**Hand-over after the customer visit: small robot arm for machine tending**

The customer runs its own lathes and presses in two shifts and pays for every repair itself. It wants a six-axis collaborative robot arm, with a stand, to load small parts beside people and without a fence. We expect to sell 1,000 a year. The price should sit in the middle of the market.

What they need:
- 3 kg payload at 622 mm reach, and 180°/s at every joint.
- Return to a taught point within 0.05 mm.
- Base and tool turn at least 150° each way, to serve machines on both sides.
- Arm no heavier than 17 kg; arm and stand together no more than 45 kg, for a wheeled bench.
- Stand within 460 by 400 mm. For teaching it stands loose on the bench and must survive a stop from 50°/s. For production it is fixed; the benches have holes for four M8 screws on 350 by 300 mm.
- Grippers fit ISO 9409-1-50-4-M6 and an eight-pin M12 plug: 24 V at 1.5 A, two digital signals and one analogue each way. A gripper must keep its part in an emergency stop.
- IP54, in air up to 40 °C. Moving links must wipe clean and not catch sleeves.
- Contact forces to ISO/TS 15066. A colleague must be able to free a trapped person without drive power.
- Their fitters replace a joint's electronics, drive or cable on site with hand tools.

Our control cabinet stays: 48 V, limited to 7.5 A, about 200 W in ordinary work, and EtherCAT. Its outputs can be grouped as we like.

The maker is a precision machining firm that assembles by hand. It cuts no gears and winds no motors, and there is money for simple tooling but not for pressure-casting dies.

# The design

**What the stretched arm asks**

The shoulder decides the arm, so I start there. I split the 622 mm into 280 for the upper arm, 240 for the forearm and 102 from wrist 1 to the axis of wrist 3. With the hand turned outward, the tool face is 520 + √(102² + 100²) = 663 mm from the shoulder. The payload alone then pulls 3 × 9.81 × 0.663 = 19.5 N m. I estimate about 35 N m more for the arm itself, so 55 N m in all. The same sum at wrist 1 gives about 6 N m.

For the wrist I can put three axes through one point or set each beside the last. A common centre usually needs belts or bevel gears inside the forearm. An offset wrist lets every axis be the same kind of joint, which suits a firm that assembles by hand and a customer that repairs. The price is that the hand can meet the forearm, and the controller has to prevent it.

**One kind of drive, two sizes**

0.05 mm at 663 mm leaves little room for backlash. A planetary gear with one arc minute of play would already move the tool 0.19 mm. I therefore buy strain wave gears, 100:1, with frameless motors. At 3,000 rpm the joint turns at 30 rpm, which is 180°/s.

The large motor gives 300 W, or 0.95 N m. At 70% gear efficiency that is 67 N m at the joint, against the 55 needed. The size 20 gear allows 64 N m on average. The small motor gives 90 W, about 20 N m through its gear, and the size 14 gear's 10 N m rating covers the wrist's 6.

One size for all six joints would be simpler to stock. But a large joint weighs about 1.3 kg more than a small one, and three of them at the wrist add 1.3 × 9.81 × (0.52 + 0.52 + 0.62) = 21 N m. The shoulder would then hold 76 N m, more than its motor gives. So there are three large joints and three small.

The hardest load is a brake closing at speed. The brakes hold 1.2 and 0.3 N m at the motor, so 120 and 30 N m at the joint. With 15% for gear friction I design for 138 and 34.5. That is above the gears' repeated peaks of 107 and 28 N m, so the brakes may close at speed only in an emergency, and the gear maker must confirm that shock. The large crossed roller bearing takes 225 N m of tilt, against the 138 that a neighbouring joint's brake can put on it.

- Output flange to bearing: twelve M4 at 5.7 kN on a 36 mm circle hold 12 × 5.7 × 0.12 × 18 = 148 N m by friction. That is only 7% above the load, at an assumed friction. Six spring pins take up any play and carry the load if the screws slip; they shear at 490 N m.
- Flange to link: ten M4 at 3.8 kN on 82 mm hold 187 N m.
- Flexspline to bearing: eight M5 at 10 kN on 24 mm hold only 115 N m, so two spring pins have to share the load. The missing 23 N m puts about 0.85 kN on each, and they shear at 3.8. The M5 heads reach past the cup's 32 mm boss, so a steel clamp ring spreads them, with its flat ending at 31 mm.

I could build gear and motor straight into the castings and save some turned parts. Then each casting would need the gear's fine bores, and no drive could be tested or changed apart from its casting. Instead, flange, gear, motor, brake and encoders form one cartridge, with gear case, motor case and brake plate turned from 6061. The fitter replaces it whole. A 19-bit encoder on the output resolves 0.0007°, or 8 µm at the tool; a second ring reads the motor.

**Housings, tubes and the stand**

Each drive sits in a T-shaped housing, 98 mm across for the large size and 84 for the small. Milling a T from solid wastes most of the block, and pressure dies are ruled out. With eight castings an arm, gravity dies pay, with sand cores in all but the base. The alloy is A356, and the barrels' walls are 4 mm. Bores and faces are then machined.

The upper arm could be one long casting. Instead I bond and pin a 6061 tube between two equal arm housings, so one die serves both ends. The forearm is a shorter tube between a cast elbow and the small arm housing. The upper tube's 2.5 mm wall is bored to 2.25 at its ends, where 138 N m gives about 9 MPa, and 12 in the narrower forearm tube. Even three times that, at a cross pin's hole, stays under the 95 MPa or so that 6061-T6 bears in fatigue.

The screws stay inside. The drive is first screwed to the link it faces, through notches in the gear case. The housing then slides over it and is screwed from the cap's end. Moulded ABS caps snap over the openings.

Each turning seam has a rubber ring whose thin lip presses a PTFE ring on the housing. Caps and base cover have O-rings.

The stand is laser-cut steel, 410 × 360 × 20 mm and 23 kg. Loose, arm, plate and payload resist tipping with 41 × 9.81 × 0.18 = 72 N m against about 56, with the arm's sideways offset counted. A 10 mm plate would leave 52 N m, and the stretched arm would fall over at rest. A closing brake exceeds 72 N m for a moment, so a loose plate suits slow stops only. For full speed, four blind M8 threads take screws from below; 138 N m over 300 mm is 230 N on each of two.

**Wires that twist**

Outside hoses would catch sleeves, so power and bus run down the hollow drives, through bores of 13 and 10 mm. The sections run from board to board and twist as loose fine-stranded wires. The shortest free length is 140 mm, so 175° of travel gives 1,250° per metre. The plugs pass through the bores one after the other, so a harness goes in and out complete.

Each joint has its own drive board under the cap. The bridge's heat goes through a pad into an aluminium wire plate, and from its edge through filler into the housing.

I group the cabinet's 48 V into three lines. One feeds the motors. The second feeds the brakes and enables the bridges; a stop opens both. The third stays on for encoders, bus and gripper. A button on each drive board opens that brake from the third line, past the controller.

**Assembly and repair**

Drives are built and calibrated on the bench. The arm goes together from the base outward. The first two drives are screwed to the link before them, and the next housing slides over. From the elbow on, each drive is screwed to the link after it and slides with that link into the housing before. Then come screws, board and wire plate; the caps go on last. A board comes out after the cap and wire plate. A drive needs its housing slid off as well. The harness inside an arm tube can only be renewed with the drives at its ends out.

**Check against the brief**

- Payload and reach: met, 3 kg at 280 + 240 + 102 = 622 mm. With the payload's centre 100 mm beyond the tool face, the shoulder holds about 57 N m and wrist 1 about 8, still within their ratings. The weak spot is gear life, stated at 52 N m and 2,000 rpm. Long running at full stretch, at 55 N m, shortens it, and the next gear size does not fit the 98 mm housing. The hours left in two-shift work must be worked out from the customer's cycle before release; if they are too few, the housing must grow.
- Speed: 180°/s at rated motor speed; to be tested at full stretch and load, where the supply may fall short.
- Return within 0.05 mm: to be tested.
- Base and tool turn: met, 175° each way against 150°. There are no hard stops; the controller keeps the limits. It also holds wrist 1 to 145° each way while wrist 2 is within 70° of straight, and to 115° while wrist 2 is beyond 90°.
- Mass: met, about 15 kg for the arm, of 17 allowed, and 38 kg with the stand, of 45.
- Stand size and bench screws: met, 410 by 360 mm within 460 by 400, with M8 on 350 by 300.
- Loose stop from 50°/s: to be tested. I expect it to bear about 60°/s. From full speed a loose stand tips. The controller therefore holds every joint to 50°/s, and joints that turn together to less, in all teaching. After each switching-on it keeps to this until a fitter confirms by password that all four bench screws are tight.
- Tool face, plug and signals: met, with four M6 on a 50 mm circle, and eight pins for 24 V at 1.5 A, two digital signals and one analogue each way. The gripper keeps its supply in a stop.
- IP54 and 40 °C: to be tested.
- Smooth links: met as far as the wrist, with no screw heads outside; missed at the tool end, where the M12 socket stands 7 mm proud and the gripper's plug further. A rounded hood must cover both. With wrist 2 turned fully back, though, the tool's axis runs 102 mm from that of the forearm's end housing, which leaves 102 - 42 - 49 = 11 mm in front of the socket. That is less than any plug needs, so the hood's shape and tighter limits for the wrist have to be worked out together.
- Contact forces: to be tested. Collisions are sensed from motor current. At full stretch 180°/s moves the tool at 3.14 × 0.663 = 2.1 m/s, too fast for the standard's limits, so beside people the controller holds a lower speed, set by force measurements, at the cost of cycle time.
- Freeing a person: missed. It is possible without drive power only while the cabinet's third line is live; with the whole cabinet dead the button does nothing. The cap must also first be pried off and the link supported, which is slower than an outside lever. Each joint needs a sealed release button sunk into its cap, to be pressed from outside, and the stand a small battery with a hand switch that puts it on the third line when the cabinet is dead. Still to be worked out are how the round cap, which snaps on at any angle, keeps its button over the board's, how a chance press is kept from dropping the arm, and the battery's size, place and charging. The release is then to be tested with the customer's people.
- Supply: to be tested. Lifting at full stretch and speed takes 55 × 3.14 / 0.7 = 247 W at the motor's shaft, or 5.1 A before the motor's own losses. Brakes, boards and a fully loaded gripper take 1.8 A more, so with those losses this one move can pass the 7.5 A limit. With the motor at about 80% it takes 5.1 / 0.8 + 1.8 = 8.2 A, and only near level. The cabinet gives 10 A for a second, in which the shoulder turns 180°. All six motors together could ask for 1,170 W, so the controller shares the current. The 200 W average is to be tested.
- Repair on site: to be tested. Boards, drives and harnesses all come out, but a new board or drive needs fresh gap filler, and a new drive needs its zero set again. The harnesses remain wear parts, and how long they last at 1,250° per metre isn't shown: a twisting test must settle it before release.
- Price: not costed. Bought units, castings and assembly must be priced for 1,000 a year and compared with the middle of the market before release.

The hood, the release buttons in the caps and the battery are not in the model below yet. All of them hold up its release.

design.py (build123d, millimetres) builds the pieces and their assembly, and ends with product, the parts list, where each made piece names the folder of its shop programs. Part 1 of 3:

FILE: design.py
"""Six-axis collaborative arm, 3 kg payload, 622 mm reach, on its stand plate.

Each joint is a drive cartridge inside a T housing. The drive's flange is screwed to the next link through the
notches of its gear case; the housing then slides over it and is screwed on from the cap's end.
"""
import math
from functools import cache

from build123d import *


# Chain
SHOULDER_HEIGHT, UPPER_ARM, FOREARM, TOOL_REACH = 140, 280, 240, 100
POSE = {"base": -17, "shoulder": 27, "elbow": -102, "wrist 1": 63, "wrist 2": 71, "wrist 3": 0}  # from straight up
TRAVEL = {"base": 175, "shoulder": 175, "elbow": 150, "wrist 1": 175, "wrist 2": 175, "wrist 3": 175}  # each way
# The controller keeps these limits, and keeps the arm off itself and its stand plate; there are no hard stops. So that the hand
# clears the forearm it holds wrist 1 to 145 while wrist 2 is within 70 of straight, and to 115 while wrist 2 is beyond 90.
RATIO, SPEED, PAYLOAD = 100, 180, 3

# Supply and the pin order of the plugs
VOLTS = 48
RAIL_AMPS, BRAKE_AMPS, LOGIC_AMPS, TOOL_AMPS = 7.5, 0.11, 0.04, 0.9  # without end: the whole arm, one brake, one drive board, the tool board
POWER_LINES = ["+48V", "GND", "+48V_SAFE", "+48V_AUX"]
BUS_LINES = ["RXP", "RXN", "TXP", "TXN"]
BRAKE_LINES = ["+48V_BRAKE", "BRAKE"]
ENCODER_LINES = ["+5V", "GND", "ENC_CS", "ENC_SCK", "ENC_MISO", "ENC_MOSI"]
TOOL_LINES = ["+24V_TOOL", "GND", "DO0", "DO1", "DI0", "DI1", "AI", "AO"]

# Holes and fits. The screws of the joints are class 12.9; every thread but the earth screw's is set with locking compound.
# In aluminium M4 is tightened to 3 N m (3.8 kN), M3 to 1.2 (2 kN) and M2 to 0.3. The castings are used as cast:
# a coupling screw is two diameters or more in them, and its thread strips at 7.5 or 4.9 kN.
# In the crossed roller bearing's steel ring M5 is tightened to 9 N m (10 kN), M4 to 4.5 (5.7 kN) and M3 to 2 (3.3 kN).
# The case screws hold the circular spline by friction, and are tightened to 2 N m (3.3 kN) in the cartridge's wrought aluminium too.
# The encoder rings' set screws bear over the thin tube bearing and on the wire tube: 0.1 N m (0.2 kN) and no more.
PITCH = {2: 0.4, 2.5: 0.45, 3: 0.5, 4: 0.7, 5: 0.8, 6: 1, 8: 1.25, 12: 1}
CLEAR = {2: 2.4, 2.5: 2.9, 3: 3.4, 4: 4.5, 5: 5.5, 6: 6.6}
HEAD = {2: 3.8, 2.5: 4.5, 3: 5.5, 4: 7, 5: 8.5, 6: 10}  # ISO 4762
KEY = {2: 1.5, 2.5: 2, 3: 2.5, 4: 3, 5: 4, 6: 5}
SUNK_HEAD = 6.72  # ISO 10642 M3
DRILL_POINT, JIG_POINT = 140, 0.3  # degrees; a jig drill's point, in diameters
CLOSE, SLIP, EASY, BOND, PRESS, SQUEEZE = 0.01, 0.04, 0.12, 0.05, 0.02, 0.3  # on the diameter; CLOSE is H6/js6
SNUG = 0.005  # on the diameter: the pilots that centre the rotor shaft, fine turned, gauged and paired by size
EDGE, LEAD = 0.3, 0.5  # broken edge, lead-in
DOWEL, DOWEL_LENGTH, DOWEL_DEPTH = 3, 8, 4
DRIVE_PIN, DRIVE_PIN_LENGTH, DRIVE_PIN_DEPTH, CUP_PINS = 3, 8, 4, 2  # ISO 8748 coiled spring pins
TUBE_WALL, SPIGOT_LENGTH, TUBE_PIN = 2.5, 25, 4

# Common to all joints
WALL, SEAM = 4, 3
PORT_TAPER = 1  # on the radius, from the port's face to the joint's axis
CAP_WALL, CAP_BEVEL, CAP_RISE, CAP_ROUND, CAP_DRAFT = 2, 9, 3, 2, 1
LIP, LIP_PLAY = 7, 0.25  # the housing's lip inside the cap
CORD, GLAND_WIDTH, GLAND = 1, 1.5, 0.8  # O-rings and their grooves
CAP_CORD, CAP_GLAND_WIDTH, CAP_GLAND = 1.5, 2, 1.1
GLAND_AT, SEAM_BED, SEAM_SKIRT, SEAM_PRELOAD = 1.2, 0.85, 1, 0.45
SEAL_LIP, SEAL_ROOT, SEAL_REACH, SEAL_ANGLE = 0.85, 1.1, 2, 30  # the seam ring's lip
SNAP_AT, SNAP_WIDTH, BARB, BARB_ARC, CAP_GLAND_AT = 0.8, 1.5, 0.45, 8, 3.3  # up the lip from the cap's seam
PRY_WIDTH, PRY_HEIGHT, PRY_AT = 5, 0.7, 10  # a notch in the cap's rim, toward the port
PILOT_LENGTH, PILOT_DEPTH, HUB_LENGTH = 2, 3, 4
HEAD_ROOM, CUP_SINK, CUP_FLOOR, CUP_ROOM, RIM = 3.5, 1, 3, 1.25, 2
NOSE, NOSE_GAP = 3, 0.5  # the cartridge's pilot in the gear case
CLAMP_OD, CLAMP, CLAMP_ROUND = 34, 2.5, 1.5  # the large flexspline's clamp ring
TUBE_AT, BUSH_LENGTH, BUSH_FLANGE, GROMMET_NECK, GROMMET_GRIP = 2, 3, 2, 10, 4
BUSH_FINGER, BUSH_FINGER_ARC, BUSH_SLIT, BUSH_BARB, BUSH_LEDGE = 0.6, 30, 0.5, 0.3, 2  # the cable bush's snap fingers
NOTCH = 16  # lets the driver pass the gear case
WASHER_GAP, BRAKE_SINK, BRAKE_HEAD, FLAT = 1, 2, 4, 0.5
DISC_AT, DISC, BRAKE_GAP = 1.6, 2, 0.1  # the friction disc in its brake
PLATE_PILOT, PLATE_SCREW, PLATE_THREAD = 2.5, 2, 7
TUBE_BEARING_WIDTH, TUBE_SEAL_WIDTH = 4, 3
RING_WEB, ENCODER_RING, RING_HUB, SET_SCREW, SET_SCREW_LENGTH = 3.5, 2.5, 3.8, 2.5, 3
BOARD, SPACER, WIRE_PLATE, SLIDER = 1.6, 5, 2, 1
BOARD_NOTCH, BOARD_NOTCH_DEPTH, BOARD_HOLE = 16, 7, 3.2
BRIDGE_AT, THERMAL_PAD, WING, WING_AT, WING_GAP = (-15, 12.8), (16, 9, 4.5), 26, 4.5, 0.5  # the bridge's way for heat
LINK_CAPACITORS = [(1, 24.5), (1, 35.5)]  # on the large drive board, between the motor's plug and the wire plate's arm
POST_START, MOTOR_LEAD_AT, BRAKE_SCREW_START, PLATE_SCREW_START = 60, 120, 30, 45  # degrees from the port
READER_START, READER_DOWEL_START, BRAKE_LEAD_AT, ENCODER_LEAD_AT = 90, 103, 247, 233  # degrees from the port
LEAD_HOLE, CORE_ROUND = 4.5, 2.5


class Size:
    """One size of joint. Stations (at_...) run along its axis from the coupling face toward the cap."""

    def __init__(self, **sizes):
        vars(self).update(sizes)
        self.reach = self.front + SEAM
        self.bore = self.od - 2 * WALL
        self.seat = self.bore + 1
        self.lip = self.od - 2 * (CAP_WALL + LIP_PLAY)
        self.tube_seat, self.core = self.od - 2 * TUBE_WALL + 0.5, self.bore - 4
        self.spigot = self.tube_seat - 2 * BOND
        self.ball_seat, self.throat = self.ball_od - PRESS / 2, self.tube_bore - 0.4
        self.collar = self.spline_width + NOSE - NOSE_GAP
        self.shaft_end, self.sleeve = self.shaft - 2, self.brake_bore - 1
        self.at_case = self.flange + self.roller_width
        self.at_cup = self.at_case - CUP_SINK
        self.at_lobes = self.at_case + 3
        self.at_shelf = self.at_lobes + self.lobe
        self.at_motor = self.at_cup + self.cup_length
        self.at_spline = self.at_motor - self.spline_width
        self.at_shaft = self.at_spline - 2
        self.at_seal = self.at_motor + 1
        self.at_front_bearing = self.at_seal + self.seal_width + 1
        self.at_stack = self.at_front_bearing + self.ball_width + 1.5
        self.at_rear_bearing = self.at_stack + self.stack + 1
        self.at_plate = self.at_stack + self.stack + self.end_turns + 0.5
        self.at_posts = self.at_plate + self.plate
        self.at_brake = self.at_posts - BRAKE_SINK
        self.at_rings = self.at_brake + self.brake_length + 0.5 + RING_WEB
        self.at_reader = self.at_posts + self.reader_post
        self.at_board = self.at_posts + self.post
        self.at_wire_plate = self.at_board + BOARD + SPACER
        self.at_grip = self.at_wire_plate + WIRE_PLATE + GROMMET_NECK - GROMMET_GRIP / 2


# A large drive's 0.95 N m motor gives 67 N m through the gear at 70%. The gear's limit for average torque, 64, is the drive's rating
# (its life is stated at 52 and 2000 rpm); stretched level with the payload, the shoulder holds 55 at the most.
LARGE = Size(
    name="Large", od=98, front=62, back=67, port=58, skirt=14, blend=7,
    screw=4, screws=10, circle=82, start=9, pilot=72, port_flange=12.5, thread=9.2, flange=6, shelf=7, lobe=8, pin_side=1,
    gear=20, gear_od=70, gear_circle=62, gear_screws=16, case_od=73, rated=64, peak=107,
    roller_width=14, roller_split=50, roller=4, roller_load=9, hub=24, hub_circle=36, hub_screws=12,
    cup=50, cup_length=29, cup_boss=32, cup_circle=24, cup_screw=5, cup_screws=8, spline_width=7.5, grease=15,
    cartridge=74, front_wall=10, stator=66, rotor=39, rotor_bore=23, stack=20, end_turns=4, watts=300,
    shaft=20, shaft_bore=16, ball="6804", ball_od=32, ball_width=7, ball_split=24, seal_od=28, seal_width=4,
    plate=8, brake_od=54, brake_bore=26, brake_length=14, brake_circle=47, brake_torque=1.2,
    tube=15, tube_bore=13, tube_ball="6702", tube_ball_od=21, ring_bore=38, ring_od=48,
    reader_post=20, post=25, post_circle=61, lead_circle=60, board=86, finger=9,
    cup_pin=DRIVE_PIN, cup_pin_length=DRIVE_PIN_LENGTH, cup_pin_depth=5.2, cup_pin_circle=27,
    pin_circle=43, pins=6, clamp=CLAMP, bundle=3.8, rail_out="+48V",
    power_plugs=((18.5, 12), (30, 16.5)), bus_plugs=((21, -10), (29, -20)),
    motor_plug=(-12, 25), brake_plug=(-9, -26), encoder_plug=(-20, -19), button=(-31, -17),
    screw_length=14, hub_length=10, cup_screw_length=12, gear_length=45, brake_screw_length=16,
)
SMALL = Size(
    name="Small", od=84, front=49, back=52, port=50, skirt=9, blend=5,
    screw=3, screws=8, circle=69, start=0, pilot=60, port_flange=11, thread=8, flange=5, shelf=6, lobe=6, pin_side=-1,
    gear=14, gear_od=50, gear_circle=44, gear_screws=8, case_od=59, rated=10, peak=28,
    roller_width=11, roller_split=34, roller=3, roller_load=4, hub=18, hub_circle=24, hub_screws=8,
    cup=36, cup_length=23.5, cup_boss=27, cup_circle=20, cup_screw=3, cup_screws=8, spline_width=6, grease=5,
    cartridge=60, front_wall=7, stator=52, rotor=30, rotor_bore=19, stack=8, end_turns=3.5, watts=90,
    shaft=17, shaft_bore=13, ball="6803", ball_od=26, ball_width=5, ball_split=20.1, seal_od=23, seal_width=3,
    plate=6, brake_od=40, brake_bore=23, brake_length=10, brake_circle=34, brake_torque=0.3,
    tube=12, tube_bore=10, tube_ball="6701", tube_ball_od=18, ring_bore=30, ring_od=39,
    reader_post=16, post=20, post_circle=47, lead_circle=46, board=72, finger=7,
    cup_pin=2.5, cup_pin_length=6, cup_pin_depth=2.7, cup_pin_circle=22.5,
    pin_circle=28, pins=4, clamp=0, bundle=3, rail_out="+48V_OUT",
    power_plugs=((18, 10), (22.5, 18.5)), bus_plugs=((17, -8.5), (24.5, -14.5)),
    motor_plug=(-9, 21.5), brake_plug=(-7, -23), encoder_plug=(-16, -16), button=(-26, -17),
    screw_length=12, hub_length=8, cup_screw_length=8, gear_length=35, brake_screw_length=10,
)

# Elbow and tubes
ELBOW_RADIUS, ELBOW_RUN, ELBOW_WALL = 56, 70, 4.5
UPPER_TUBE = UPPER_ARM - 2 * LARGE.port
FORE_TUBE = FOREARM - ELBOW_RUN - SMALL.port
MOUNT, MOUNT_HEIGHT, MOUNT_AT, MOUNT_TURN, MOUNT_ANGLE = 12.5, 4, 15, 15, 75  # tie mounts: into a spigot, off its pin, round the elbow
BASE_TURN, ELBOW_TURN, TOOL_TURN = 12, 3, 22.5  # clocking of their screw rings

# Base and stand
STAND_WIDTH, STAND_DEPTH, STAND_CORNER = 410, 360, 15
STAND, STAND_EDGE = 20, 0.5
ANCHOR, ANCHOR_THREAD, ANCHOR_SPACING = 8, 12, (350, 300)
BASE, BASE_CUT, BASE_ROUND, BASE_RIM = 140, 20, 6, 10
BASE_HEIGHT = SHOULDER_HEIGHT - LARGE.reach
BASE_FOOT_RADIUS, BASE_WAIST_RADIUS, BASE_WAIST, BASE_NECK = 88, 58, 36, 59
FACET_LEAN, BASE_BLEND = 21, 2
CAST_DRAFT, NECK_DRAFT = 2, 1.5
BOLT, BOLT_SPACING, SCALLOP, BOLT_SEAT = 6, 108, 16, 13
BASE_PIN, BASE_PINS, PIN_DEPTH, BOLT_THREAD = 6, [(-40, 62), (40, -62)], 8, 14
PIN_HOLE, PIN_HOLE_DEPTH, PIN_SLOT, STUD, STUD_DEPTH = 6.02, 6.5, 8, 35, 12
BOLT_WASHER, NUT, NUT_HEIGHT = 1.6, 10, 5.2  # ISO 7089 and ISO 4032
BASE_MOUTH, COVER_SEAT, COVER_DEPTH, COVER, COVER_CIRCLE, COVER_START = 116, 136, 2.5, 2, 126, 20
EARTH_RADIUS, EARTH_ANGLE, EARTH_HEIGHT, EARTH_BOSS = 45, 100, 34, 14
COVER_RING, SOCKET_RING, EARTH_LUG, LOCK_WASHER = 117, 21, 0.8, 0.5
SOCKET_HEIGHT, SOCKET_FACE, SOCKET_PAD, SOCKET_FLANGE, SOCKET_CIRCLE = 37, 59, 36, 34, 29
SOCKET_HOLE, SOCKET_DEPTH, SOCKET_THREAD, PLUG_THREAD = 20, 11, 4.3, 23
SOCKET_PLATE, PLUG_AT, PLUG_LENGTH = 2.5, 7, 51
CABLE, SLEEVE, SLEEVE_LENGTH = 8, 11, 20

# Tool end; its face is ISO 9409-1-50-4-M6
TOOL_LENGTH, TOOL_DRUM = TOOL_REACH - SMALL.reach, 35
TOOL_RIM, TOOL_RECESS, TOOL_RECESS_DEPTH, TOOL_CIRCLE, TOOL_THREAD, TOOL_PIN = 63, 31.5, 6, 50, 8, 6
TOOL_ROOM, TOOL_BOARD, TOOL_BOARD_CIRCLE, TOOL_SPACER = 33, 58, 42, 3
TOOL_POWER_PLUG, TOOL_BUS_PLUG, TOOL_IO_PLUG = (-8, 8), (0, -19), (9, 0)
CLIP_POST, CLIP_POST_STUD, CLIP_TAB, CLIP_EYE, CLIP_TURN = 8, 10, 1.5, (6, 3), 215  # the cable clip over the tool board
TOOL_SOCKET_AT, TOOL_SOCKET_FACE, TOOL_SOCKET_PAD = 17, 41, 16

ON_FACE = (Align.CENTER, Align.CENTER, Align.MIN)


# ---------------------------------------------------------------- sketches and hole forms

def polar(radius, angle):
    return radius * math.cos(math.radians(angle)), radius * math.sin(math.radians(angle))


def circle(d, count, start=0):
    return [polar(d / 2, start + k * 360 / count) for k in range(count)]


def slope(angle):
    return math.tan(math.radians(angle))


def chamfered(corners):
    """An outline of (r, z) corners; a third number chamfers that corner."""
    points = []
    for before, (r, z, *size), after in zip([corners[-1], *corners], corners, [*corners[1:], corners[0]]):
        for other in (before, after) if size else ():
            part = size[0] / math.dist((r, z), other[:2])
            points.append((r + (other[0] - r) * part, z + (other[1] - z) * part))
        if not size:
            points.append((r, z))
    return points


def half_section(corners):
    with BuildSketch(Plane.XZ) as sketch:
        with BuildLine():
            Polyline(*chamfered(corners), close=True)
        make_face()
    return sketch.sketch


def ring_outline(bore, od, length, edge=0):
    size = (edge,) if edge else ()
    return [(bore / 2, 0, *size), (od / 2, 0, *size), (od / 2, length, *size), (bore / 2, length, *size)]


def point_length(d):
    return d / 2 / slope(DRILL_POINT / 2)


def tap_drill(d, depth):
    """Diameter and full depth of the hole under a thread."""
    return d - PITCH[d], depth + 3 * PITCH[d]


def ream_drill(d, depth):
    return round(d - 0.2, 1), depth + 1


@cache
def blind_hole(d, depth, drill, drilled):
    with BuildPart() as hole:
        revolve(half_section([(0, 0), (d / 2, 0), (d / 2, -depth), (drill / 2, -depth), (drill / 2, -drilled),
                              (0, -drilled - point_length(drill))]), Axis.Z)
    return hole.part


def tapped_hole(d, depth):
    return blind_hole(d, depth, *tap_drill(d, depth))


def reamed_hole(d, depth):
    return blind_hole(d, depth, *ream_drill(d, depth))


def jig_hole(d, depth):
    return turned([(0, 0), (d / 2, 0), (d / 2, -depth), (0, -depth - JIG_POINT * d)])


def hole_mouth(d):
    """What is cut from a hole's rim to break its edge."""
    return turned([(0, 0), (d / 2 + EDGE, 0), (0, -d / 2 - EDGE)])


def coupling_points(j, turn=0):
    return circle(j.circle, j.screws, j.start + turn)


def dowel_point(j, turn=0):
    return polar(j.circle / 2, j.start + turn + 180 / j.screws)


def pin_plane(j, z=SPIGOT_LENGTH / 2):
    """Where the cross pin enters a tube and its spigot, on the link's far side."""
    return Plane((j.pin_side * j.od / 2, 0, z), x_dir=(0, 0, 1), z_dir=(j.pin_side, 0, 0))


def cup_points(j):
    return circle(j.cup_circle, j.cup_screws, 180 / j.cup_screws)


def drive_pin_points(j):
    return circle(j.pin_circle, j.pins, 180 / j.hub_screws)


def cup_pin_points(j):
    return circle(j.cup_pin_circle, CUP_PINS, 360 / j.cup_screws)


def post_points(j):
    return circle(j.post_circle, 3, POST_START)


def reader_points(j, start=READER_START):
    return circle(j.post_circle, 2, start)


def plate_points(j):
    return circle((j.cartridge + j.stator) / 2, 4, PLATE_SCREW_START)


def brake_points(j):
    return circle(j.brake_circle, 3, BRAKE_SCREW_START)


def notch_points(j):
    return circle(j.case_od + NOTCH + 1, j.screws, 180 / j.screws)


@cache
def coupling_face(j, turn=0):
    """What is cut from a face that takes a drive: pilot bore, screw ring and dowel hole."""
    with BuildPart() as cut:
        revolve(half_section([(0, 0), (j.pilot / 2 + LEAD, 0), (j.pilot / 2, -LEAD), (j.pilot / 2, -PILOT_DEPTH),
                              (0, -PILOT_DEPTH)]), Axis.Z)
        with Locations(*coupling_points(j, turn)):
            add(tapped_hole(j.screw, j.thread))
        with Locations(dowel_point(j, turn)):
            add(reamed_hole(DOWEL - PRESS, DOWEL_DEPTH))
    return cut.part


def port_plane(j):
    return Plane((j.port, 0, 0), x_dir=(0, 0, 1), z_dir=(1, 0, 0))


def radial_planes(radius, z, angles):
    return [Plane((*polar(radius, angle), z), x_dir=(0, 0, 1), z_dir=(*polar(1, angle), 0)) for angle in angles]


# ---------------------------------------------------------------- housing and cap

def tee(j, front, back, port):
    """The skin of a housing: barrel, port and the blend between them."""
    with BuildPart() as skin:
        with Locations((0, 0, -front)):
            Cylinder(j.od / 2, front + back, align=ON_FACE, rotation=(0, 0, 180))
        radius = j.od / 2 + PORT_TAPER * (port / j.port - 1)
        revolve(half_section([(0, 0), (port, 0), (port, radius), (0, j.od / 2 - PORT_TAPER)]), Axis.X)
        fillet([e for e in skin.edges() if e.geom_type not in (GeomType.LINE, GeomType.CIRCLE)], j.blend)
    return skin.part


def port_room(j, length, flanged=True):
    """The cored room in the port. Its floor lies just above the shelf, and it narrows where there is a flange."""
    radius, mouth, behind, floor = j.core / 2, j.pilot / 2 - 1.5, j.port - j.port_flange, j.at_shelf + j.shelf - j.reach + 1.5
    with BuildPart() as room:
        with BuildSketch(Plane((0, 0, 0), x_dir=(0, 0, -1), z_dir=(1, 0, 0))) as section:
            Circle(radius)
            with Locations((-floor, 0)):
                Rectangle(j.od, j.od, align=(Align.MIN, Align.CENTER), mode=Mode.SUBTRACT)
            fillet(section.vertices(), CORE_ROUND)
        extrude(amount=length)
        if flanged:
            revolve(half_section([(length, -mouth), (behind, -mouth), (behind, 3 - radius), (behind - 4, -1 - radius), (length, -1 - radius)]),
                    Axis.X, mode=Mode.SUBTRACT)
    return room.part


def housing_outline(j):
    """The turned faces: seat for the gear case, shelf, bore, and the lip with its snap and O-ring grooves."""
    shelf, lip, top, hole = j.at_shelf - j.reach, j.lip / 2, j.back + LIP, j.cartridge / 2 + 0.3

    def groove(root, start, width):
        return [(lip, j.back + start), (root, j.back + start), (root, j.back + start + width), (lip, j.back + start + width)]

    return [(j.seat / 2, -j.front, LEAD), (j.od, -j.front), (j.od, j.back), (lip, j.back),
            *groove(lip - BARB - 0.15, SNAP_AT, SNAP_WIDTH), *groove(lip + LIP_PLAY - CAP_GLAND, CAP_GLAND_AT, CAP_GLAND_WIDTH),
            (lip, top - 1), (lip - slope(30), top), (j.bore / 2, top, EDGE), (j.bore / 2, shelf + j.shelf),
            (hole, shelf + j.shelf), (hole, shelf, LEAD), (j.seat / 2, shelf)]


def barrel(j):
    """A housing with its port still solid."""
    dowel, *screws = circle(j.circle, j.screws)
    with BuildPart() as part:
        add(tee(j, j.front + 1, j.back + LIP + 1, j.port))
        revolve(half_section(housing_outline(j)).rotate(Axis.Z, 180), Axis.Z, mode=Mode.INTERSECT)
        with BuildSketch(Plane.XY.offset(j.at_shelf - j.reach)):
            with Locations(*screws):
                Circle(CLEAR[j.screw] / 2)
            with Locations(dowel):
                Circle(DOWEL / 2 + 0.05)
        extrude(amount=j.shelf, mode=Mode.SUBTRACT)
    return part.part


def housing(j):
    """Its port takes the next drive's flange."""
    with BuildPart() as part:
        add(barrel(j))
        add(port_room(j, j.port + 1), mode=Mode.SUBTRACT)
        with Locations(port_plane(j)):
            add(coupling_face(j), mode=Mode.SUBTRACT)
    return part.part


def spigot(j):
    """The solid end of a casting that an arm tube slides over, with the hole for its cross pin."""
    with BuildPart() as part:
        revolve(half_section([(0, 0), (j.spigot / 2, 0), (j.spigot / 2, SPIGOT_LENGTH, LEAD), (0, SPIGOT_LENGTH)]).rotate(Axis.Z, 90), Axis.Z)
        with Locations(pin_plane(j)):
            Hole((TUBE_PIN - PRESS) / 2, DOWEL_LENGTH)
    return part.part


SPIGOT_BORED = SPIGOT_LENGTH + 5


def arm_housing(j):
    """Its port ends in a spigot for an arm tube."""
    with BuildPart() as part:
        add(barrel(j))
        with Locations(port_plane(j)):
            add(spigot(j))
        add(port_room(j, j.port + SPIGOT_LENGTH + 1, flanged=False), mode=Mode.SUBTRACT)
        with Locations(port_plane(j).offset(SPIGOT_LENGTH)):
            Hole(j.core / 2, SPIGOT_BORED)
    return part.part


def cap_outside(j):
    top = j.od / 2 - j.skirt * slope(CAP_DRAFT)
    with BuildPart() as part:
        revolve(half_section([(0, 0), (j.od / 2, 0), (top, j.skirt), (top - CAP_BEVEL, j.skirt + CAP_RISE), (0, j.skirt + CAP_RISE)]), Axis.Z)
        fillet(part.edges().filter_by(GeomType.CIRCLE).sort_by(Axis.Z)[1:], CAP_ROUND)
    return part.part


def cap_inside(j):
    def wall(z):
        return j.od / 2 - CAP_WALL - (z - CAP_GLAND_AT - CAP_GLAND_WIDTH / 2) * slope(CAP_DRAFT), z
    roof = j.skirt + CAP_RISE - CAP_WALL
    with BuildPart() as part:
        revolve(half_section([(0, 0), (wall(0)[0] + EDGE, 0), wall(2 * EDGE), wall(j.skirt - CAP_WALL / 2),
                              (j.od / 2 - CAP_BEVEL - 0.5, roof), (0, roof)]), Axis.Z)
        fillet(part.edges().filter_by(GeomType.CIRCLE).sort_by(Axis.Z)[-2], CAP_ROUND / 2)
    return part.part


def cap(j):
    """Three short barbs at the free edge of the skirt lead in at 30 degrees and let go at 45."""
    crest, root, ledge = j.lip / 2 - BARB, j.od / 2 - CAP_WALL + 0.1, SNAP_AT + SNAP_WIDTH - BARB
    barb = half_section([(root + 1, ledge + root - crest), (root, ledge + root - crest), (crest, ledge), (crest, ledge - 0.2),
                         *((r, ledge - 0.2 - (root - crest) / slope(30)) for r in (root, root + 1))])
    with BuildPart() as part:
        add(cap_outside(j))
        add(cap_inside(j), mode=Mode.SUBTRACT)
        for angle in (60, 180, 300):
            revolve(barb.rotate(Axis.Z, angle - BARB_ARC / 2), Axis.Z, BARB_ARC)
        with PolarLocations(j.od / 2, 1, PRY_AT):
            Box(3 * CAP_WALL, PRY_WIDTH, PRY_HEIGHT, align=ON_FACE, mode=Mode.SUBTRACT)
    return part.part


def seam_ring_outline(j):
    """A thin conical lip, drawn free, bends to hold the sliding ring on the housing with 0.09 N a mm; the skirt hides both and runs clear."""
    inner, outer, tip = j.bore / 2, j.od / 2, SEAM - SLIDER + SEAM_PRELOAD
    out, down = polar(SEAL_LIP, 90 - SEAL_ANGLE)
    crotch = tip - down - (SEAL_REACH + out - SEAL_ROOT) * slope(SEAL_ANGLE)
    return [(inner, 0), (outer, 0), (outer, SEAM - 0.3), (outer - SEAM_SKIRT, SEAM - 0.3), (outer - SEAM_SKIRT, SEAM_BED),
            (inner + SEAL_ROOT, SEAM_BED), (inner + SEAL_ROOT, crotch), (inner + SEAL_REACH + out, tip - down),
            (inner + SEAL_REACH, tip), (inner, tip - SEAL_REACH * slope(SEAL_ANGLE))]


def sliding_ring_outline(j):
    return ring_outline(j.bore + 0.2, j.od - 2.2, SLIDER)


def turned(outline):
    with BuildPart() as part:
        revolve(half_section(outline), Axis.Z)
    return part.part


# ---------------------------------------------------------------- made pieces of a drive

def bush_groove(j):
    """Root radius, start and end of the groove in the flange that the cable bush snaps into."""
    return j.tube / 2 + BUSH_BARB + 0.1, BUSH_LEDGE - PILOT_LENGTH - 0.2, BUSH_LENGTH - PILOT_LENGTH + 0.1


def output_flange_outline(j):
    hub, top, pilot, seat = (j.hub - SLIP) / 2, j.flange + HUB_LENGTH, (j.pilot - SLIP) / 2, (j.tube + BOND) / 2
    gland, groove = j.hub / 2 - GLAND, j.flange + GLAND_AT
    bush, (root, ledge, web) = (j.tube - SLIP) / 2, bush_groove(j)
    return [(bush, -PILOT_LENGTH, EDGE), (pilot, -PILOT_LENGTH, LEAD), (pilot, 0), (j.bore / 2, 0, EDGE),
            (j.bore / 2, j.flange, EDGE), (hub, j.flange), (hub, groove), (gland, groove), (gland, groove + GLAND_WIDTH),
            (hub, groove + GLAND_WIDTH), (hub, top, LEAD), (seat, top, LEAD), (seat, TUBE_AT), (j.tube_bore / 2, TUBE_AT),
            (j.tube_bore / 2, web), (root, web), (root, ledge), (bush, ledge)]


def hub_counterbore(j):
    """Diameter and depth under the heads that hold the flange to the crossed roller bearing."""
    return HEAD[j.screw] + 0.5, j.screw + 0.5


def output_flange(j):
    """Its screws hold 148 or 38 N m on the bearing's ring at a friction of 0.12; the spring pins leave no play, and shear at 490 or 210."""
    bore, depth = hub_counterbore(j)
    with BuildPart() as part:
        revolve(half_section(output_flange_outline(j)), Axis.Z)
        with Locations(*coupling_points(j)):
            Hole(CLEAR[j.screw] / 2)
        with Locations(dowel_point(j)):
            Hole(DOWEL / 2 + 0.05)
        with Locations(*drive_pin_points(j)):
            Hole(DRIVE_PIN / 2)
        with Locations((0, 0, -PILOT_LENGTH)), Locations(*circle(j.hub_circle, j.hub_screws)):
            Hole(CLEAR[j.screw] / 2)
            Cylinder(bore / 2, depth, align=ON_FACE, mode=Mode.SUBTRACT)
    return part.part


def clamp_ring_outline(edge=0):
    """The edge toward the diaphragm is left square, or cut back by edge."""
    bore, outer = LARGE.shaft_bore / 2, CLAMP_OD / 2
    return [(bore, 0), (outer, 0), (outer, CLAMP, edge) if edge else (outer, CLAMP), (bore, CLAMP)]


def make_clamp_ring():
    """It takes the large cup screws' heads. Its flat ends inside the flexspline's boss, and its round edge stands clear of the diaphragm."""
    with BuildPart() as part:
        revolve(half_section(clamp_ring_outline()), Axis.Z)
        fillet(part.edges().filter_by(GeomType.CIRCLE).group_by(Axis.Z)[-1].sort_by(SortBy.RADIUS)[-1], CLAMP_ROUND)
        with Locations(*cup_points(LARGE)):
            Hole(CLEAR[LARGE.cup_screw] / 2)
    return part.part


def wire_tube_outline(j, stock=0):
    bore, outer, length = j.tube_bore / 2, (j.tube - PRESS / 2) / 2 + stock, j.at_rings + ENCODER_RING + RING_HUB - TUBE_AT
    return [(bore, 0, EDGE), (outer, 0, EDGE + stock), (outer, length, EDGE + stock), (bore, length, EDGE)]


def gear_case_outline(j):
    """A rim centres the crossed roller bearing. One bore in the collar takes the circular spline, without play, and the cartridge's nose.

    Both faces, and the cartridge's behind the spline, are closed on anaerobic flange sealant, laid round each screw hole.
    """
    length, lobes, rim = j.at_spline - j.at_case, j.at_lobes - j.at_case, (j.gear_od + CLOSE) / 2
    bore, body, tips = j.cup / 2 + CUP_ROOM, j.case_od / 2, (j.seat - EASY) / 2
    return [(bore, 0, EDGE), (rim, 0), (rim, -RIM, EDGE), (body, -RIM, EDGE), (body, lobes), (tips, lobes, EDGE),
            (tips, lobes + j.lobe, LEAD), (body, lobes + j.lobe), (body, length + j.collar, EDGE),
            (j.gear_od / 2, length + j.collar, EDGE), (j.gear_od / 2, length), (bore, length, EDGE)]


def gear_case(j):
    dowel, *screws = circle(j.circle, j.screws)
    with BuildPart() as part:
        revolve(half_section(gear_case_outline(j)), Axis.Z)
        with Locations(*notch_points(j)):
            Hole(NOTCH / 2)
        with Locations(*screws):
            Hole(j.screw / 2)
        with Locations(dowel):
            Hole((DOWEL - PRESS) / 2)
        with Locations(*circle(j.gear_circle, j.gear_screws)):
            Hole(CLEAR[3] / 2)
    return part.part


def cartridge_length(j):
    return j.at_plate + PLATE_PILOT - j.at_motor


def case_thread(j):
    """Depth of the threads for the screws that run through bearing, gear case and circular spline."""
    return j.flange + HEAD_ROOM + j.gear_length - j.at_motor + 0.8


def cartridge_outline(j):
    """The front wall holds the shaft seal and the front bearing, shrunk in with retaining compound; one bore centres stator and brake plate.

    Nose, bearing seat and that bore are turned in one chucking, so the wave generator runs within 0.02 of true in the circular spline.
    """
    seal, bearing, stack = (at - j.at_motor for at in (j.at_seal, j.at_front_bearing, j.at_stack))
    outer, nose, boss, web, relief = j.cartridge / 2, (j.gear_od - SNUG) / 2, j.ball_od / 2 + 2, j.seal_od / 2 - 0.75, j.cup / 2 + CUP_ROOM
    return [(relief, seal), (relief, 0), (nose, 0, EDGE), (nose, NOSE), (outer, NOSE, EDGE),
            (outer, cartridge_length(j), EDGE), (j.stator / 2, cartridge_length(j), EDGE),
            (j.stator / 2, stack), (j.stator / 2 - 1, stack), (j.stator / 2 - 1, j.front_wall),
            (boss, j.front_wall), (boss, bearing + j.ball_width), (j.ball_seat / 2, bearing + j.ball_width, LEAD),
            (j.ball_seat / 2, bearing), (web, bearing), (web, seal + j.seal_width), (j.seal_od / 2, seal + j.seal_width),
            (j.seal_od / 2, seal, LEAD)]


def cartridge(j):
    with BuildPart() as part:
        revolve(half_section(cartridge_outline(j)), Axis.Z)
        with Locations(*[Plane((x, y, 0), z_dir=(0, 0, -1)) for x, y in circle(j.gear_circle, j.gear_screws)]):
            add(tapped_hole(3, case_thread(j)), mode=Mode.SUBTRACT)
        with Locations((0, 0, cartridge_length(j))), Locations(*plate_points(j)):
            add(tapped_hole(PLATE_SCREW, PLATE_THREAD), mode=Mode.SUBTRACT)
    return part.part


def shaft_stations(j):
    """Shoulders from the nose: wave generator, front bearing, rotor, rear bearing, encoder hub, end."""
    return [at - j.at_shaft for at in (j.at_motor, j.at_front_bearing + j.ball_width, j.at_stack, j.at_rear_bearing,
                                       j.at_brake, j.at_rings - TUBE_BEARING_WIDTH - 1)]


def rotor_shaft_outline(j, stock=0):
    cam, front, rotor, rear, hub, end = shaft_stations(j)
    tip, journal = (j.shaft_end + 1.5 * PRESS) / 2 + stock, (j.shaft + PRESS / 2) / 2 + stock
    seat, bore = (j.rotor_bore - BOND) / 2, j.shaft_bore / 2
    return [(bore, 0), (tip, 0, EDGE + stock), (tip, cam), (journal, cam, EDGE + stock), (journal, front), (seat, front),
            (seat, rotor - 1), (seat + 1, rotor - 1), (seat + 1, rotor), (seat, rotor), (seat, rear, EDGE), (journal, rear),
            (journal, hub, EDGE + stock), (tip, hub), (tip, end, EDGE + stock), (bore, end)]


def brake_plate_outline(j):
    """Its pilot and the seat in which the rear bearing slides under the wave washer's preload are turned in one chucking."""
    bearing = j.at_rear_bearing - j.at_plate
    floor, pilot, outer, boss = bearing + j.ball_width + WASHER_GAP, (j.stator - SNUG) / 2, j.cartridge / 2, j.ball_od / 2 + 2
    hole, seat, recess = j.sleeve / 2 + 0.3, (j.ball_od + CLOSE) / 2, j.brake_od / 2 + 0.05
    return [(hole, floor), (seat, floor), (seat, bearing, LEAD), (boss, bearing), (boss, 0), (pilot, 0, EDGE), (pilot, PLATE_PILOT),
            (outer, PLATE_PILOT, EDGE), (outer, j.plate, EDGE), (recess, j.plate, EDGE), (recess, j.plate - BRAKE_SINK),
            (hole, j.plate - BRAKE_SINK)]


def brake_plate(j):
    with BuildPart() as part:
        revolve(half_section(brake_plate_outline(j)), Axis.Z)
        with Locations(*plate_points(j)):
            Hole(CLEAR[PLATE_SCREW] / 2)
        with Locations(*post_points(j), *reader_points(j)):
            Hole(3 / 2)
        with Locations(*brake_points(j)):
            Hole(2.5 / 2)
        with Locations(polar(j.lead_circle / 2, MOTOR_LEAD_AT)):
            Hole(LEAD_HOLE / 2)
        with Locations((0, 0, j.plate)), Locations(*reader_points(j, READER_DOWEL_START)):
            add(reamed_hole(DOWEL - PRESS, DOWEL_DEPTH), mode=Mode.SUBTRACT)
    return part.part


def encoder_hub_outline(j):
    length, bore, seat = j.at_rings - j.at_brake, j.shaft_end / 2, (j.tube_ball_od - PRESS / 2) / 2
    return [(bore, 0, EDGE), (j.sleeve / 2, 0, EDGE), (j.sleeve / 2, length, EDGE), (seat, length, EDGE),
            (seat, length - TUBE_BEARING_WIDTH), (bore, length - TUBE_BEARING_WIDTH)]


def encoder_hub(j):
    """The bearing that steadies the wire tube is pressed in first; the hub is then pressed by its rim onto the shaft's tail.

    The brake's disc floats on its two flats and the motor's encoder ring is clamped on them; brake and brake plate lift off over it.
    """
    with BuildPart() as part:
        revolve(half_section(encoder_hub_outline(j)), Axis.Z)
        Box(2 * j.sleeve, j.sleeve - 2 * FLAT, 2 * j.sleeve, mode=Mode.INTERSECT)
    return part.part


def tie_radius(j):
    """Where the harness from the port rises past the board and is tied to the wire plate."""
    return j.bore / 2 - 4


TAB = 4  # the straight end of the wire plate's finger


def finger_length(j):
    return tie_radius(j) - LARGE.bundle / 2 - 0.5 - 2 * WIRE_PLATE


def flat_wire_plate(j, finger):
    with BuildPart() as part:
        with BuildSketch():
            with Locations((-5, WING_AT)):
                Rectangle(j.bore, WING, align=(Align.MAX, Align.CENTER))
            Circle(j.bore / 2 - WING_GAP, mode=Mode.INTERSECT)
            Circle(j.tube_bore / 2 + 5)
            with PolarLocations(j.post_circle / 4, 3, POST_START):
                SlotCenterToCenter(j.post_circle / 2, 7)
            Rectangle(finger, j.finger, align=(Align.MIN, Align.CENTER))
            Circle(j.tube_bore / 2, mode=Mode.SUBTRACT)
            with Locations(*post_points(j)):
                Circle(CLEAR[3] / 2, mode=Mode.SUBTRACT)
        extrude(amount=WIRE_PLATE)
    return part.part


def wire_plate(j):
    """It holds the grommet over the wire tube, its wing leads the bridge's heat to the housing, and its finger is bent down to take a cable tie."""
    finger = finger_length(j)
    with BuildPart() as part:
        add(flat_wire_plate(j, finger))
        revolve(part.faces().sort_by(Axis.X)[-1], Axis((finger, 0, -WIRE_PLATE), (0, 1, 0)), 90)
        with Locations((finger + WIRE_PLATE, 0, -WIRE_PLATE)):
            Box(WIRE_PLATE, j.finger, TAB, align=(Align.MIN, Align.CENTER, Align.MAX))
    return part.part


def drive_board(j):
    with BuildPart() as part:
        with BuildSketch():
            Circle(j.board / 2)
            with PolarLocations(j.board / 2, 3):
                RectangleRounded(2 * BOARD_NOTCH_DEPTH, BOARD_NOTCH, 2, mode=Mode.SUBTRACT)
            Circle(j.tube / 2, mode=Mode.SUBTRACT)
            with Locations(*post_points(j)):
                Circle(BOARD_HOLE / 2, mode=Mode.SUBTRACT)
        extrude(amount=BOARD)
    return part.part


# ---------------------------------------------------------------- links

def arm_tube_outline(j, length):
    bore, seat, depth = j.od / 2 - TUBE_WALL, j.tube_seat / 2, SPIGOT_LENGTH + 1
    return [(seat, 0, EDGE), (j.od / 2, 0, EDGE), (j.od / 2, length, EDGE), (seat, length, EDGE), (seat, length - depth),
            (bore, length - depth - 1), (bore, depth + 1), (seat, depth)]


def pin_planes(j, length):
    return [pin_plane(j), pin_plane(j, length - SPIGOT_LENGTH / 2)]


def arm_tube(j, length):
    """Anodised, and bonded with epoxy over a blasted and primed spigot at each end; a cross pin clocks it there and keeps it on."""
    with BuildPart() as part:
        revolve(half_section(arm_tube_outline(j, length)).rotate(Axis.Z, 90), Axis.Z)
        with Locations(*pin_planes(j, length)):
            Hole(TUBE_PIN / 2 + 0.05, DOWEL_LENGTH)
    return part.part


def make_upper_arm_tube():
    return arm_tube(LARGE, UPPER_TUBE)


def make_forearm_tube():
    return arm_tube(SMALL, FORE_TUBE)


ELBOW_END = Plane((ELBOW_RUN, 0, -LARGE.port), x_dir=(0, 0, -1), z_dir=(1, 0, 0))


def elbow_section(angle):
    """Plane and outer radius of the bend, so far round from its large end; the plane's x points to the bend's centre."""
    share, (across, down) = angle / 90, polar(ELBOW_RADIUS, angle)
    plane = Plane((ELBOW_RADIUS - across, 0, ELBOW_RADIUS - LARGE.port - down), x_dir=(across, 0, down), z_dir=(down, 0, -across))
    return plane, (LARGE.od - (LARGE.od - SMALL.od) * share ** 2 * (3 - 2 * share)) / 2


def elbow_bend(wall=0):
    """A quarter turn that narrows from the large joint's diameter to the forearm's."""
    with BuildPart() as bend:
        for plane, radius in map(elbow_section, range(0, 91, 15)):
            with BuildSketch(plane):
                Circle(radius - wall)
        loft()
    return bend.part


def elbow_mount():
    """Where a tie mount sticks to the bend's outer wall, straight under the elbow's mouth."""
    half = math.degrees(MOUNT / 2 / (ELBOW_RADIUS + elbow_section(MOUNT_ANGLE)[1] - ELBOW_WALL))
    near, far = (plane.from_local_coords((ELBOW_WALL - radius, 0)) for plane, radius in map(elbow_section, (MOUNT_ANGLE - half, MOUNT_ANGLE + half)))
    return Location(Plane((near + far) / 2, x_dir=Vector(0, 1, 0).cross(far - near), z_dir=far - near))


def elbow_skin(stock=0):
    with BuildPart() as skin:
        add(elbow_bend())
        with BuildSketch(Plane.XY.offset(stock)):
            Circle(LARGE.od / 2)
        extrude(amount=ELBOW_RADIUS - LARGE.port - stock)
        with BuildSketch(Plane(ELBOW_END.origin, x_dir=(0, 0, 1), z_dir=(1, 0, 0)).offset(stock)):
            Circle(SMALL.od / 2)
        extrude(amount=ELBOW_RADIUS - ELBOW_RUN - stock)
    return skin.part


def elbow_room(beyond=1):
    inner, throat, start = SMALL.od / 2 - ELBOW_WALL, SMALL.core / 2, ELBOW_RADIUS - ELBOW_RUN
    with BuildPart() as room:
        add(elbow_bend(ELBOW_WALL))
        split(bisect_by=Plane.XY.offset(-LARGE.port_flange), keep=Keep.BOTTOM)
        fillet(room.faces().sort_by(Axis.Z)[-1].edges(), CORE_ROUND)
        with Locations((0, 0, -LARGE.port_flange - 1)):
            Cylinder(LARGE.pilot / 2 - 1.5, LARGE.port_flange + 1 + beyond, align=ON_FACE)
        with Locations(Plane(ELBOW_END.origin, x_dir=(0, 0, 1), z_dir=(1, 0, 0))):
            add(turned([(0, start), (inner, start), (inner, -2 * WALL), (throat, -1), (throat, SPIGOT_LENGTH + beyond),
                        (0, SPIGOT_LENGTH + beyond)]))
    return room.part


def make_elbow():
    with BuildPart() as part:
        add(elbow_skin())
        with Locations(ELBOW_END):
            add(spigot(SMALL))
        add(elbow_room(), mode=Mode.SUBTRACT)
        add(coupling_face(LARGE, ELBOW_TURN), mode=Mode.SUBTRACT)
    return part.part


# ---------------------------------------------------------------- base, stand and tool end

BOLT_POINTS = [(x * BOLT_SPACING / 2, y * BOLT_SPACING / 2) for x in (1, -1) for y in (1, -1)]
ANCHOR_POINTS = [(x * ANCHOR_SPACING[0] / 2, y * ANCHOR_SPACING[1] / 2) for x in (1, -1) for y in (1, -1)]
COVER_POINTS = circle(COVER_CIRCLE, 4, COVER_START)
SOCKET_POINTS = circle(SOCKET_CIRCLE, 4, 45)
PIN_LINE = math.degrees(math.atan2(BASE_PINS[1][1] - BASE_PINS[0][1], BASE_PINS[1][0] - BASE_PINS[0][0]))
EARTH_POINT = polar(EARTH_RADIUS, EARTH_ANGLE)
SOCKET_PLANE = Plane((-SOCKET_FACE, 0, SOCKET_HEIGHT), x_dir=(0, 0, 1), z_dir=(-1, 0, 0))
COVER_THREAD, EARTH_THREAD = 7.5, 8.5


def base_skin(stock=0):
    """A round neck flares in two cones to the square foot; four leaning facets trim the lower cone."""
    neck, top = LARGE.od / 2, BASE_HEIGHT + stock
    lean = (BASE_WAIST - BASE_RIM + 2) * slope(FACET_LEAN)
    with BuildPart() as skin:
        revolve(half_section([(0, -stock), (BASE, -stock), (BASE, BASE_RIM - 1), (BASE_FOOT_RADIUS, BASE_RIM - 1), (BASE_WAIST_RADIUS, BASE_WAIST),
                              (neck + (BASE_HEIGHT - BASE_NECK) * slope(NECK_DRAFT), BASE_NECK), (neck - stock * slope(NECK_DRAFT), top),
                              (0, top)]).rotate(Axis.Z, 90), Axis.Z)
        with BuildSketch(Plane.XY.offset(-stock)) as plan:
            Rectangle(BASE, BASE)
            chamfer(plan.vertices(), BASE_CUT)
            fillet(plan.vertices(), BASE_ROUND)
        extrude(amount=top + stock, taper=CAST_DRAFT, mode=Mode.INTERSECT)
        wedge = half_section([(BASE / 2, BASE_RIM - 2), (BASE, BASE_RIM), (BASE, BASE_WAIST), (BASE / 2 - lean, BASE_WAIST)])
        for side in range(4):
            extrude(wedge.rotate(Axis.Z, 90 * side), BASE, both=True, mode=Mode.SUBTRACT)
        fillet(skin.edges().filter_by_position(Axis.Z, BASE_RIM - 3, BASE_WAIST + 1), BASE_BLEND)
        with Locations((-SOCKET_FACE - stock * 1.5, 0, BASE_RIM)):
            add(socket_pad(CAST_DRAFT if stock else 0))
    return skin.part


def socket_pad(draft):
    """An arched pad that rises out of the cone and gives the socket a flat face."""
    half, rise = SOCKET_PAD / 2 - 0.5, SOCKET_HEIGHT - BASE_RIM
    with BuildPart() as pad:
        with BuildSketch(Plane.YZ):
            with Locations((0, rise)):
                Circle(half)
            Trapezoid(2 * half + 1.5, rise, 90 - CAST_DRAFT, align=(Align.CENTER, Align.MIN))
        extrude(amount=half)
        if draft:
            split(bisect_by=Plane.YZ.rotated((0, draft, 0)))
    return pad.part


def base_room(stock=0):
    mouth, ceiling, throat, beyond = BASE_MOUTH / 2, BASE_HEIGHT - LARGE.port_flange, LARGE.pilot / 2 - 1.5, max(stock, 1)
    with BuildPart() as room:
        revolve(half_section([(0, -beyond), (mouth + beyond * slope(CAST_DRAFT), -beyond), (mouth - BASE_RIM * slope(CAST_DRAFT), BASE_RIM),
                              (BASE_WAIST_RADIUS - 2 * WALL, BASE_WAIST), (LARGE.bore / 2 - 2, ceiling, 3), (throat, ceiling),
                              (throat - (LARGE.port_flange + beyond) * slope(CAST_DRAFT), BASE_HEIGHT + beyond), (0, BASE_HEIGHT + beyond)]), Axis.Z)
        with Locations((*EARTH_POINT, EARTH_HEIGHT - stock)):
            rise = BASE_HEIGHT - EARTH_HEIGHT
            Cone(EARTH_BOSS / 2, EARTH_BOSS / 2 + rise * slope(CAST_DRAFT), rise, align=ON_FACE, mode=Mode.SUBTRACT)
    return room.part

def make_base():
    """It sits on two pins: a reamed hole places it, and a slot in line with that hole keeps it from turning."""
    hole, slot = BASE_PINS
    with BuildPart() as part:
        add(base_skin())
        add(base_room(), mode=Mode.SUBTRACT)
        with Locations((0, 0, BASE_HEIGHT)):
            add(coupling_face(LARGE, BASE_TURN), mode=Mode.SUBTRACT)
        with Locations((0, 0, BOLT_SEAT)), Locations(*BOLT_POINTS):
            Cylinder(SCALLOP / 2, BASE_WAIST, align=ON_FACE, mode=Mode.SUBTRACT)
            Hole(CLEAR[BOLT] / 2)
        Cylinder(COVER_SEAT / 2, COVER_DEPTH, align=ON_FACE, mode=Mode.SUBTRACT)
        Cylinder(COVER_RING / 2 + CORD, COVER_DEPTH + GLAND, align=ON_FACE, mode=Mode.SUBTRACT)
        with Locations(EARTH_POINT):  # a bare spot face for the earth lug
            Cylinder(EARTH_BOSS / 2 + 1, EARTH_HEIGHT, align=ON_FACE, mode=Mode.SUBTRACT)
        with Locations(*[Plane((x, y, COVER_DEPTH), z_dir=(0, 0, -1)) for x, y in COVER_POINTS]):
            add(tapped_hole(3, COVER_THREAD), mode=Mode.SUBTRACT)
        with Locations(Plane((*hole, 0), z_dir=(0, 0, -1))):
            add(reamed_hole(PIN_HOLE, PIN_HOLE_DEPTH), mode=Mode.SUBTRACT)
        with BuildSketch(), Locations(slot):
            SlotOverall(PIN_SLOT, PIN_HOLE, rotation=PIN_LINE)
        extrude(amount=PIN_HOLE_DEPTH, mode=Mode.SUBTRACT)
        with Locations(Plane((*EARTH_POINT, EARTH_HEIGHT), z_dir=(0, 0, -1))):
            add(tapped_hole(4, EARTH_THREAD), mode=Mode.SUBTRACT)
        with Locations(SOCKET_PLANE):
            Cylinder(SOCKET_PAD / 2, SOCKET_PAD / 2, align=ON_FACE, mode=Mode.SUBTRACT)
            Hole(SOCKET_HOLE / 2, SOCKET_DEPTH + 2)
            with Locations(*SOCKET_POINTS):
                add(tapped_hole(2.5, SOCKET_THREAD), mode=Mode.SUBTRACT)
    return part.part


def make_base_cover():
    with BuildPart() as part:
        Cylinder(COVER_SEAT / 2 - 0.3, COVER, align=ON_FACE)
        with Locations((0, 0, COVER)), Locations(*[(x, -y) for x, y in COVER_POINTS]):
            CounterSinkHole(CLEAR[3] / 2, SUNK_HEAD / 2, counter_sink_angle=90)
    return part.part


def stand_blank():
    with BuildPart() as part:
        with BuildSketch():
            RectangleRounded(STAND_WIDTH, STAND_DEPTH, STAND_CORNER)
        extrude(amount=STAND)
    return part.part


def make_stand_plate():
    with BuildPart() as part:
        add(stand_blank())
        chamfer(part.edges().filter_by(Plane.XY), STAND_EDGE)
        with Locations((0, 0, STAND)):
            with Locations(*BOLT_POINTS):
                Hole(BOLT / 2, BOLT_THREAD)
                Hole((BOLT - PITCH[BOLT]) / 2)  # drilled through
            with Locations(*BASE_PINS):
                add(jig_hole(BASE_PIN - PRESS, PIN_DEPTH), mode=Mode.SUBTRACT)
        with Locations(*[Plane((x, y, 0), z_dir=(0, 0, -1)) for x, y in ANCHOR_POINTS]):
            add(tapped_hole(ANCHOR, ANCHOR_THREAD), mode=Mode.SUBTRACT)
    return part.part


TOOL_SOCKET_PLANE = Plane((TOOL_SOCKET_FACE, 0, -TOOL_SOCKET_AT), x_dir=(0, 0, 1), z_dir=(1, 0, 0))
TOOL_FACE = Plane((0, 0, -TOOL_LENGTH), x_dir=(1, 0, 0), z_dir=(0, 0, -1))
TOOL_BOARD_POINTS = circle(TOOL_BOARD_CIRCLE, 3, POST_START)


def tool_end_outline():
    room, drum, rim, recess = SMALL.pilot / 2, SMALL.od / 2, (TOOL_RIM - PRESS) / 2, TOOL_RECESS_DEPTH - TOOL_LENGTH
    return [(0, recess), (TOOL_RECESS / 2, recess), (TOOL_RECESS / 2, -TOOL_LENGTH, LEAD), (rim, -TOOL_LENGTH, 1), (rim, -TOOL_DRUM),
            (drum, -TOOL_DRUM, 1), (drum, 0, EDGE), (room, 0, LEAD), (room, -TOOL_ROOM), (0, -TOOL_ROOM)]


def make_tool_end():
    with BuildPart() as part:
        revolve(half_section(tool_end_outline()).rotate(Axis.Z, 180), Axis.Z)
        add(coupling_face(SMALL, TOOL_TURN), mode=Mode.SUBTRACT)
        with Locations((0, 0, -TOOL_ROOM)), Locations(*TOOL_BOARD_POINTS):
            add(tapped_hole(3, PLATE_THREAD), mode=Mode.SUBTRACT)
        with Locations(TOOL_FACE):
            with Locations(*circle(TOOL_CIRCLE, 4, 45)):
                add(tapped_hole(6, TOOL_THREAD), mode=Mode.SUBTRACT)
                add(hole_mouth(6), mode=Mode.SUBTRACT)
            with Locations((TOOL_CIRCLE / 2, 0)):
                add(reamed_hole(TOOL_PIN, TOOL_PIN), mode=Mode.SUBTRACT)
                add(hole_mouth(TOOL_PIN), mode=Mode.SUBTRACT)
        with Locations(TOOL_SOCKET_PLANE):
            Cone(TOOL_SOCKET_PAD / 2, TOOL_SOCKET_PAD / 2 + WALL, WALL, align=ON_FACE, mode=Mode.SUBTRACT)
            Hole(12 / 2, TOOL_SOCKET_FACE - SMALL.pilot / 2 + 2)
    return part.part


def make_tool_board():
    with BuildPart() as part:
        Cylinder(TOOL_BOARD / 2, BOARD, align=ON_FACE)
        with Locations(*TOOL_BOARD_POINTS):
            Hole(BOARD_HOLE / 2)
    return part.part


# ---------------------------------------------------------------- the two sizes of each joint piece

def make_large_housing(): return housing(LARGE)
def make_small_housing(): return housing(SMALL)
def make_large_arm_housing(): return arm_housing(LARGE)
def make_small_arm_housing(): return arm_housing(SMALL)
def make_large_cap(): return cap(LARGE)
def make_small_cap(): return cap(SMALL)
def make_large_seam_ring(): return turned(seam_ring_outline(LARGE))
def make_small_seam_ring(): return turned(seam_ring_outline(SMALL))
def make_large_sliding_ring(): return turned(sliding_ring_outline(LARGE))
def make_small_sliding_ring(): return turned(sliding_ring_outline(SMALL))
def make_large_output_flange(): return output_flange(LARGE)
def make_small_output_flange(): return output_flange(SMALL)
def make_large_wire_tube(): return turned(wire_tube_outline(LARGE))
def make_small_wire_tube(): return turned(wire_tube_outline(SMALL))
def make_large_gear_case(): return gear_case(LARGE)
def make_small_gear_case(): return gear_case(SMALL)
def make_large_motor_cartridge(): return cartridge(LARGE)
def make_small_motor_cartridge(): return cartridge(SMALL)
def make_large_rotor_shaft(): return turned(rotor_shaft_outline(LARGE))
def make_small_rotor_shaft(): return turned(rotor_shaft_outline(SMALL))
def make_large_brake_plate(): return brake_plate(LARGE)
def make_small_brake_plate(): return brake_plate(SMALL)
def make_large_encoder_hub(): return encoder_hub(LARGE)
def make_small_encoder_hub(): return encoder_hub(SMALL)
def make_large_wire_plate(): return wire_plate(LARGE)
def make_small_wire_plate(): return wire_plate(SMALL)
def make_large_drive_board(): return drive_board(LARGE)
def make_small_drive_board(): return drive_board(SMALL)


# ---------------------------------------------------------------- bought units
# The reducer's maker supplies to order the crossed roller bearings with these screw and pin holes, the wave generators with a seat for the
# tube's seal, and the size 14 flexspline with a wider bore. The bearings take a tilting moment of 225 and 68 N m at rest.

def roller_thread(j):
    return 2 * j.screw + 0.5


def cup_thread(j):
    return j.cup_screw_length - CUP_FLOOR - j.clamp + 0.5


def raceway(j):
    """The square room between the two rings in which the rollers run."""
    pitch, middle, depth = j.roller_split / 2, (j.roller_width + HEAD_ROOM) / 2, j.roller / math.sqrt(2)
    return turned([(pitch - depth, middle), (pitch, middle - depth), (pitch + depth, middle), (pitch, middle + depth)])


def roller_inner_ring(j):
    outer, floor = j.roller_split / 2 - 0.05, j.roller_width - CUP_SINK
    with BuildPart() as part:
        revolve(half_section([(j.hub / 2, 0, LEAD), (outer, 0, EDGE), (outer, j.roller_width - 0.5), (j.cup_boss / 2 + 0.02, j.roller_width - 0.5),
                              (j.cup_boss / 2 + 0.02, floor), (j.shaft_bore / 2, floor), (j.shaft_bore / 2, HUB_LENGTH + 0.2),
                              (j.hub / 2, HUB_LENGTH + 0.2)]), Axis.Z)
        add(raceway(j), mode=Mode.SUBTRACT)
        with Locations(*circle(j.hub_circle, j.hub_screws)):
            Hole(j.screw / 2, roller_thread(j))
        with BuildSketch(Plane.XY.offset(floor)):
            with Locations(*cup_points(j)):
                Circle(j.cup_screw / 2)
        extrude(amount=-cup_thread(j), mode=Mode.SUBTRACT)
        with Locations(*drive_pin_points(j)):
            Hole(DRIVE_PIN / 2, DRIVE_PIN_DEPTH)
        for x, y in cup_pin_points(j):
            with Locations((x, y, floor)):
                Hole(j.cup_pin / 2, j.cup_pin_depth)
    return part.part


def bolted_ring(j, bore, width):
    with BuildPart() as part:
        revolve(half_section(ring_outline(bore, j.gear_od, width, EDGE)), Axis.Z)
        with Locations(*circle(j.gear_circle, j.gear_screws)):
            Hole(CLEAR[3] / 2)
    return part.part


def roller_outer_ring(j):
    with BuildPart() as part:
        add(bolted_ring(j, j.roller_split, j.roller_width - HEAD_ROOM))
        with Locations((0, 0, -HEAD_ROOM)):
            add(raceway(j), mode=Mode.SUBTRACT)
    return part.part


def flexspline(j):
    outer = j.cup / 2 - 0.05
    with BuildPart() as part:
        revolve(half_section([(j.shaft_bore / 2, 0), (j.cup_boss / 2, 0), (j.cup_boss / 2, CUP_FLOOR - 0.5), (outer, CUP_FLOOR - 0.5, 0.8),
                              (outer, j.cup_length), (outer - 0.5, j.cup_length), (outer - 0.5, CUP_FLOOR, 0.5),
                              (j.shaft_bore / 2, CUP_FLOOR)]), Axis.Z)
        with Locations(*cup_points(j)):
            Hole(CLEAR[j.cup_screw] / 2)
        for place in cup_pin_points(j):
            with Locations(place):
                Hole(j.cup_pin / 2)
    return part.part


def wave_generator(j):
    """Its hub holds the seal that keeps the grease out of the hollow shaft."""
    length, bore, outer, seat, front = j.at_motor - j.at_shaft, j.shaft_end / 2, j.cup / 2 - 0.6, j.tube_ball_od / 2, -1 - TUBE_SEAL_WIDTH
    return turned([(bore, -1), (seat, -1), (seat, front, LEAD), (bore + 4, front), (bore + 4, 2), (outer, 2, LEAD), (outer, length, LEAD),
                   (bore, length, EDGE)])


def stator(j):
    bore, outer = j.rotor / 2 + 0.5, (j.stator - BOND) / 2
    return turned([(bore, 0), (bore + 1, 0), (bore + 1, -j.end_turns, 1), (outer - 1.5, -j.end_turns, 1), (outer - 1.5, 0), (outer, 0, EDGE),
                   (outer, j.stack), (outer - 1.5, j.stack), (outer - 1.5, j.stack + j.end_turns, 0.5), (bore + 1, j.stack + j.end_turns, 1),
                   (bore + 1, j.stack), (bore, j.stack)])


def ball_row(j, play=0):
    with BuildPart() as part, Locations((0, 0, j.ball_width / 2)):
        Torus((j.shaft + j.ball_od) / 4, (j.ball_od - j.shaft) / 8 + play)
    return part.part


def bearing_inner_ring(j):
    with BuildPart() as part:
        add(ring(j.shaft, j.ball_split - 0.2, j.ball_width, EDGE))
        add(ball_row(j, SLIP), mode=Mode.SUBTRACT)
    return part.part


def bearing_outer_ring(j):
    with BuildPart() as part:
        add(ring(j.ball_split + 0.2, j.ball_od, j.ball_width, EDGE))
        add(ball_row(j))
    return part.part
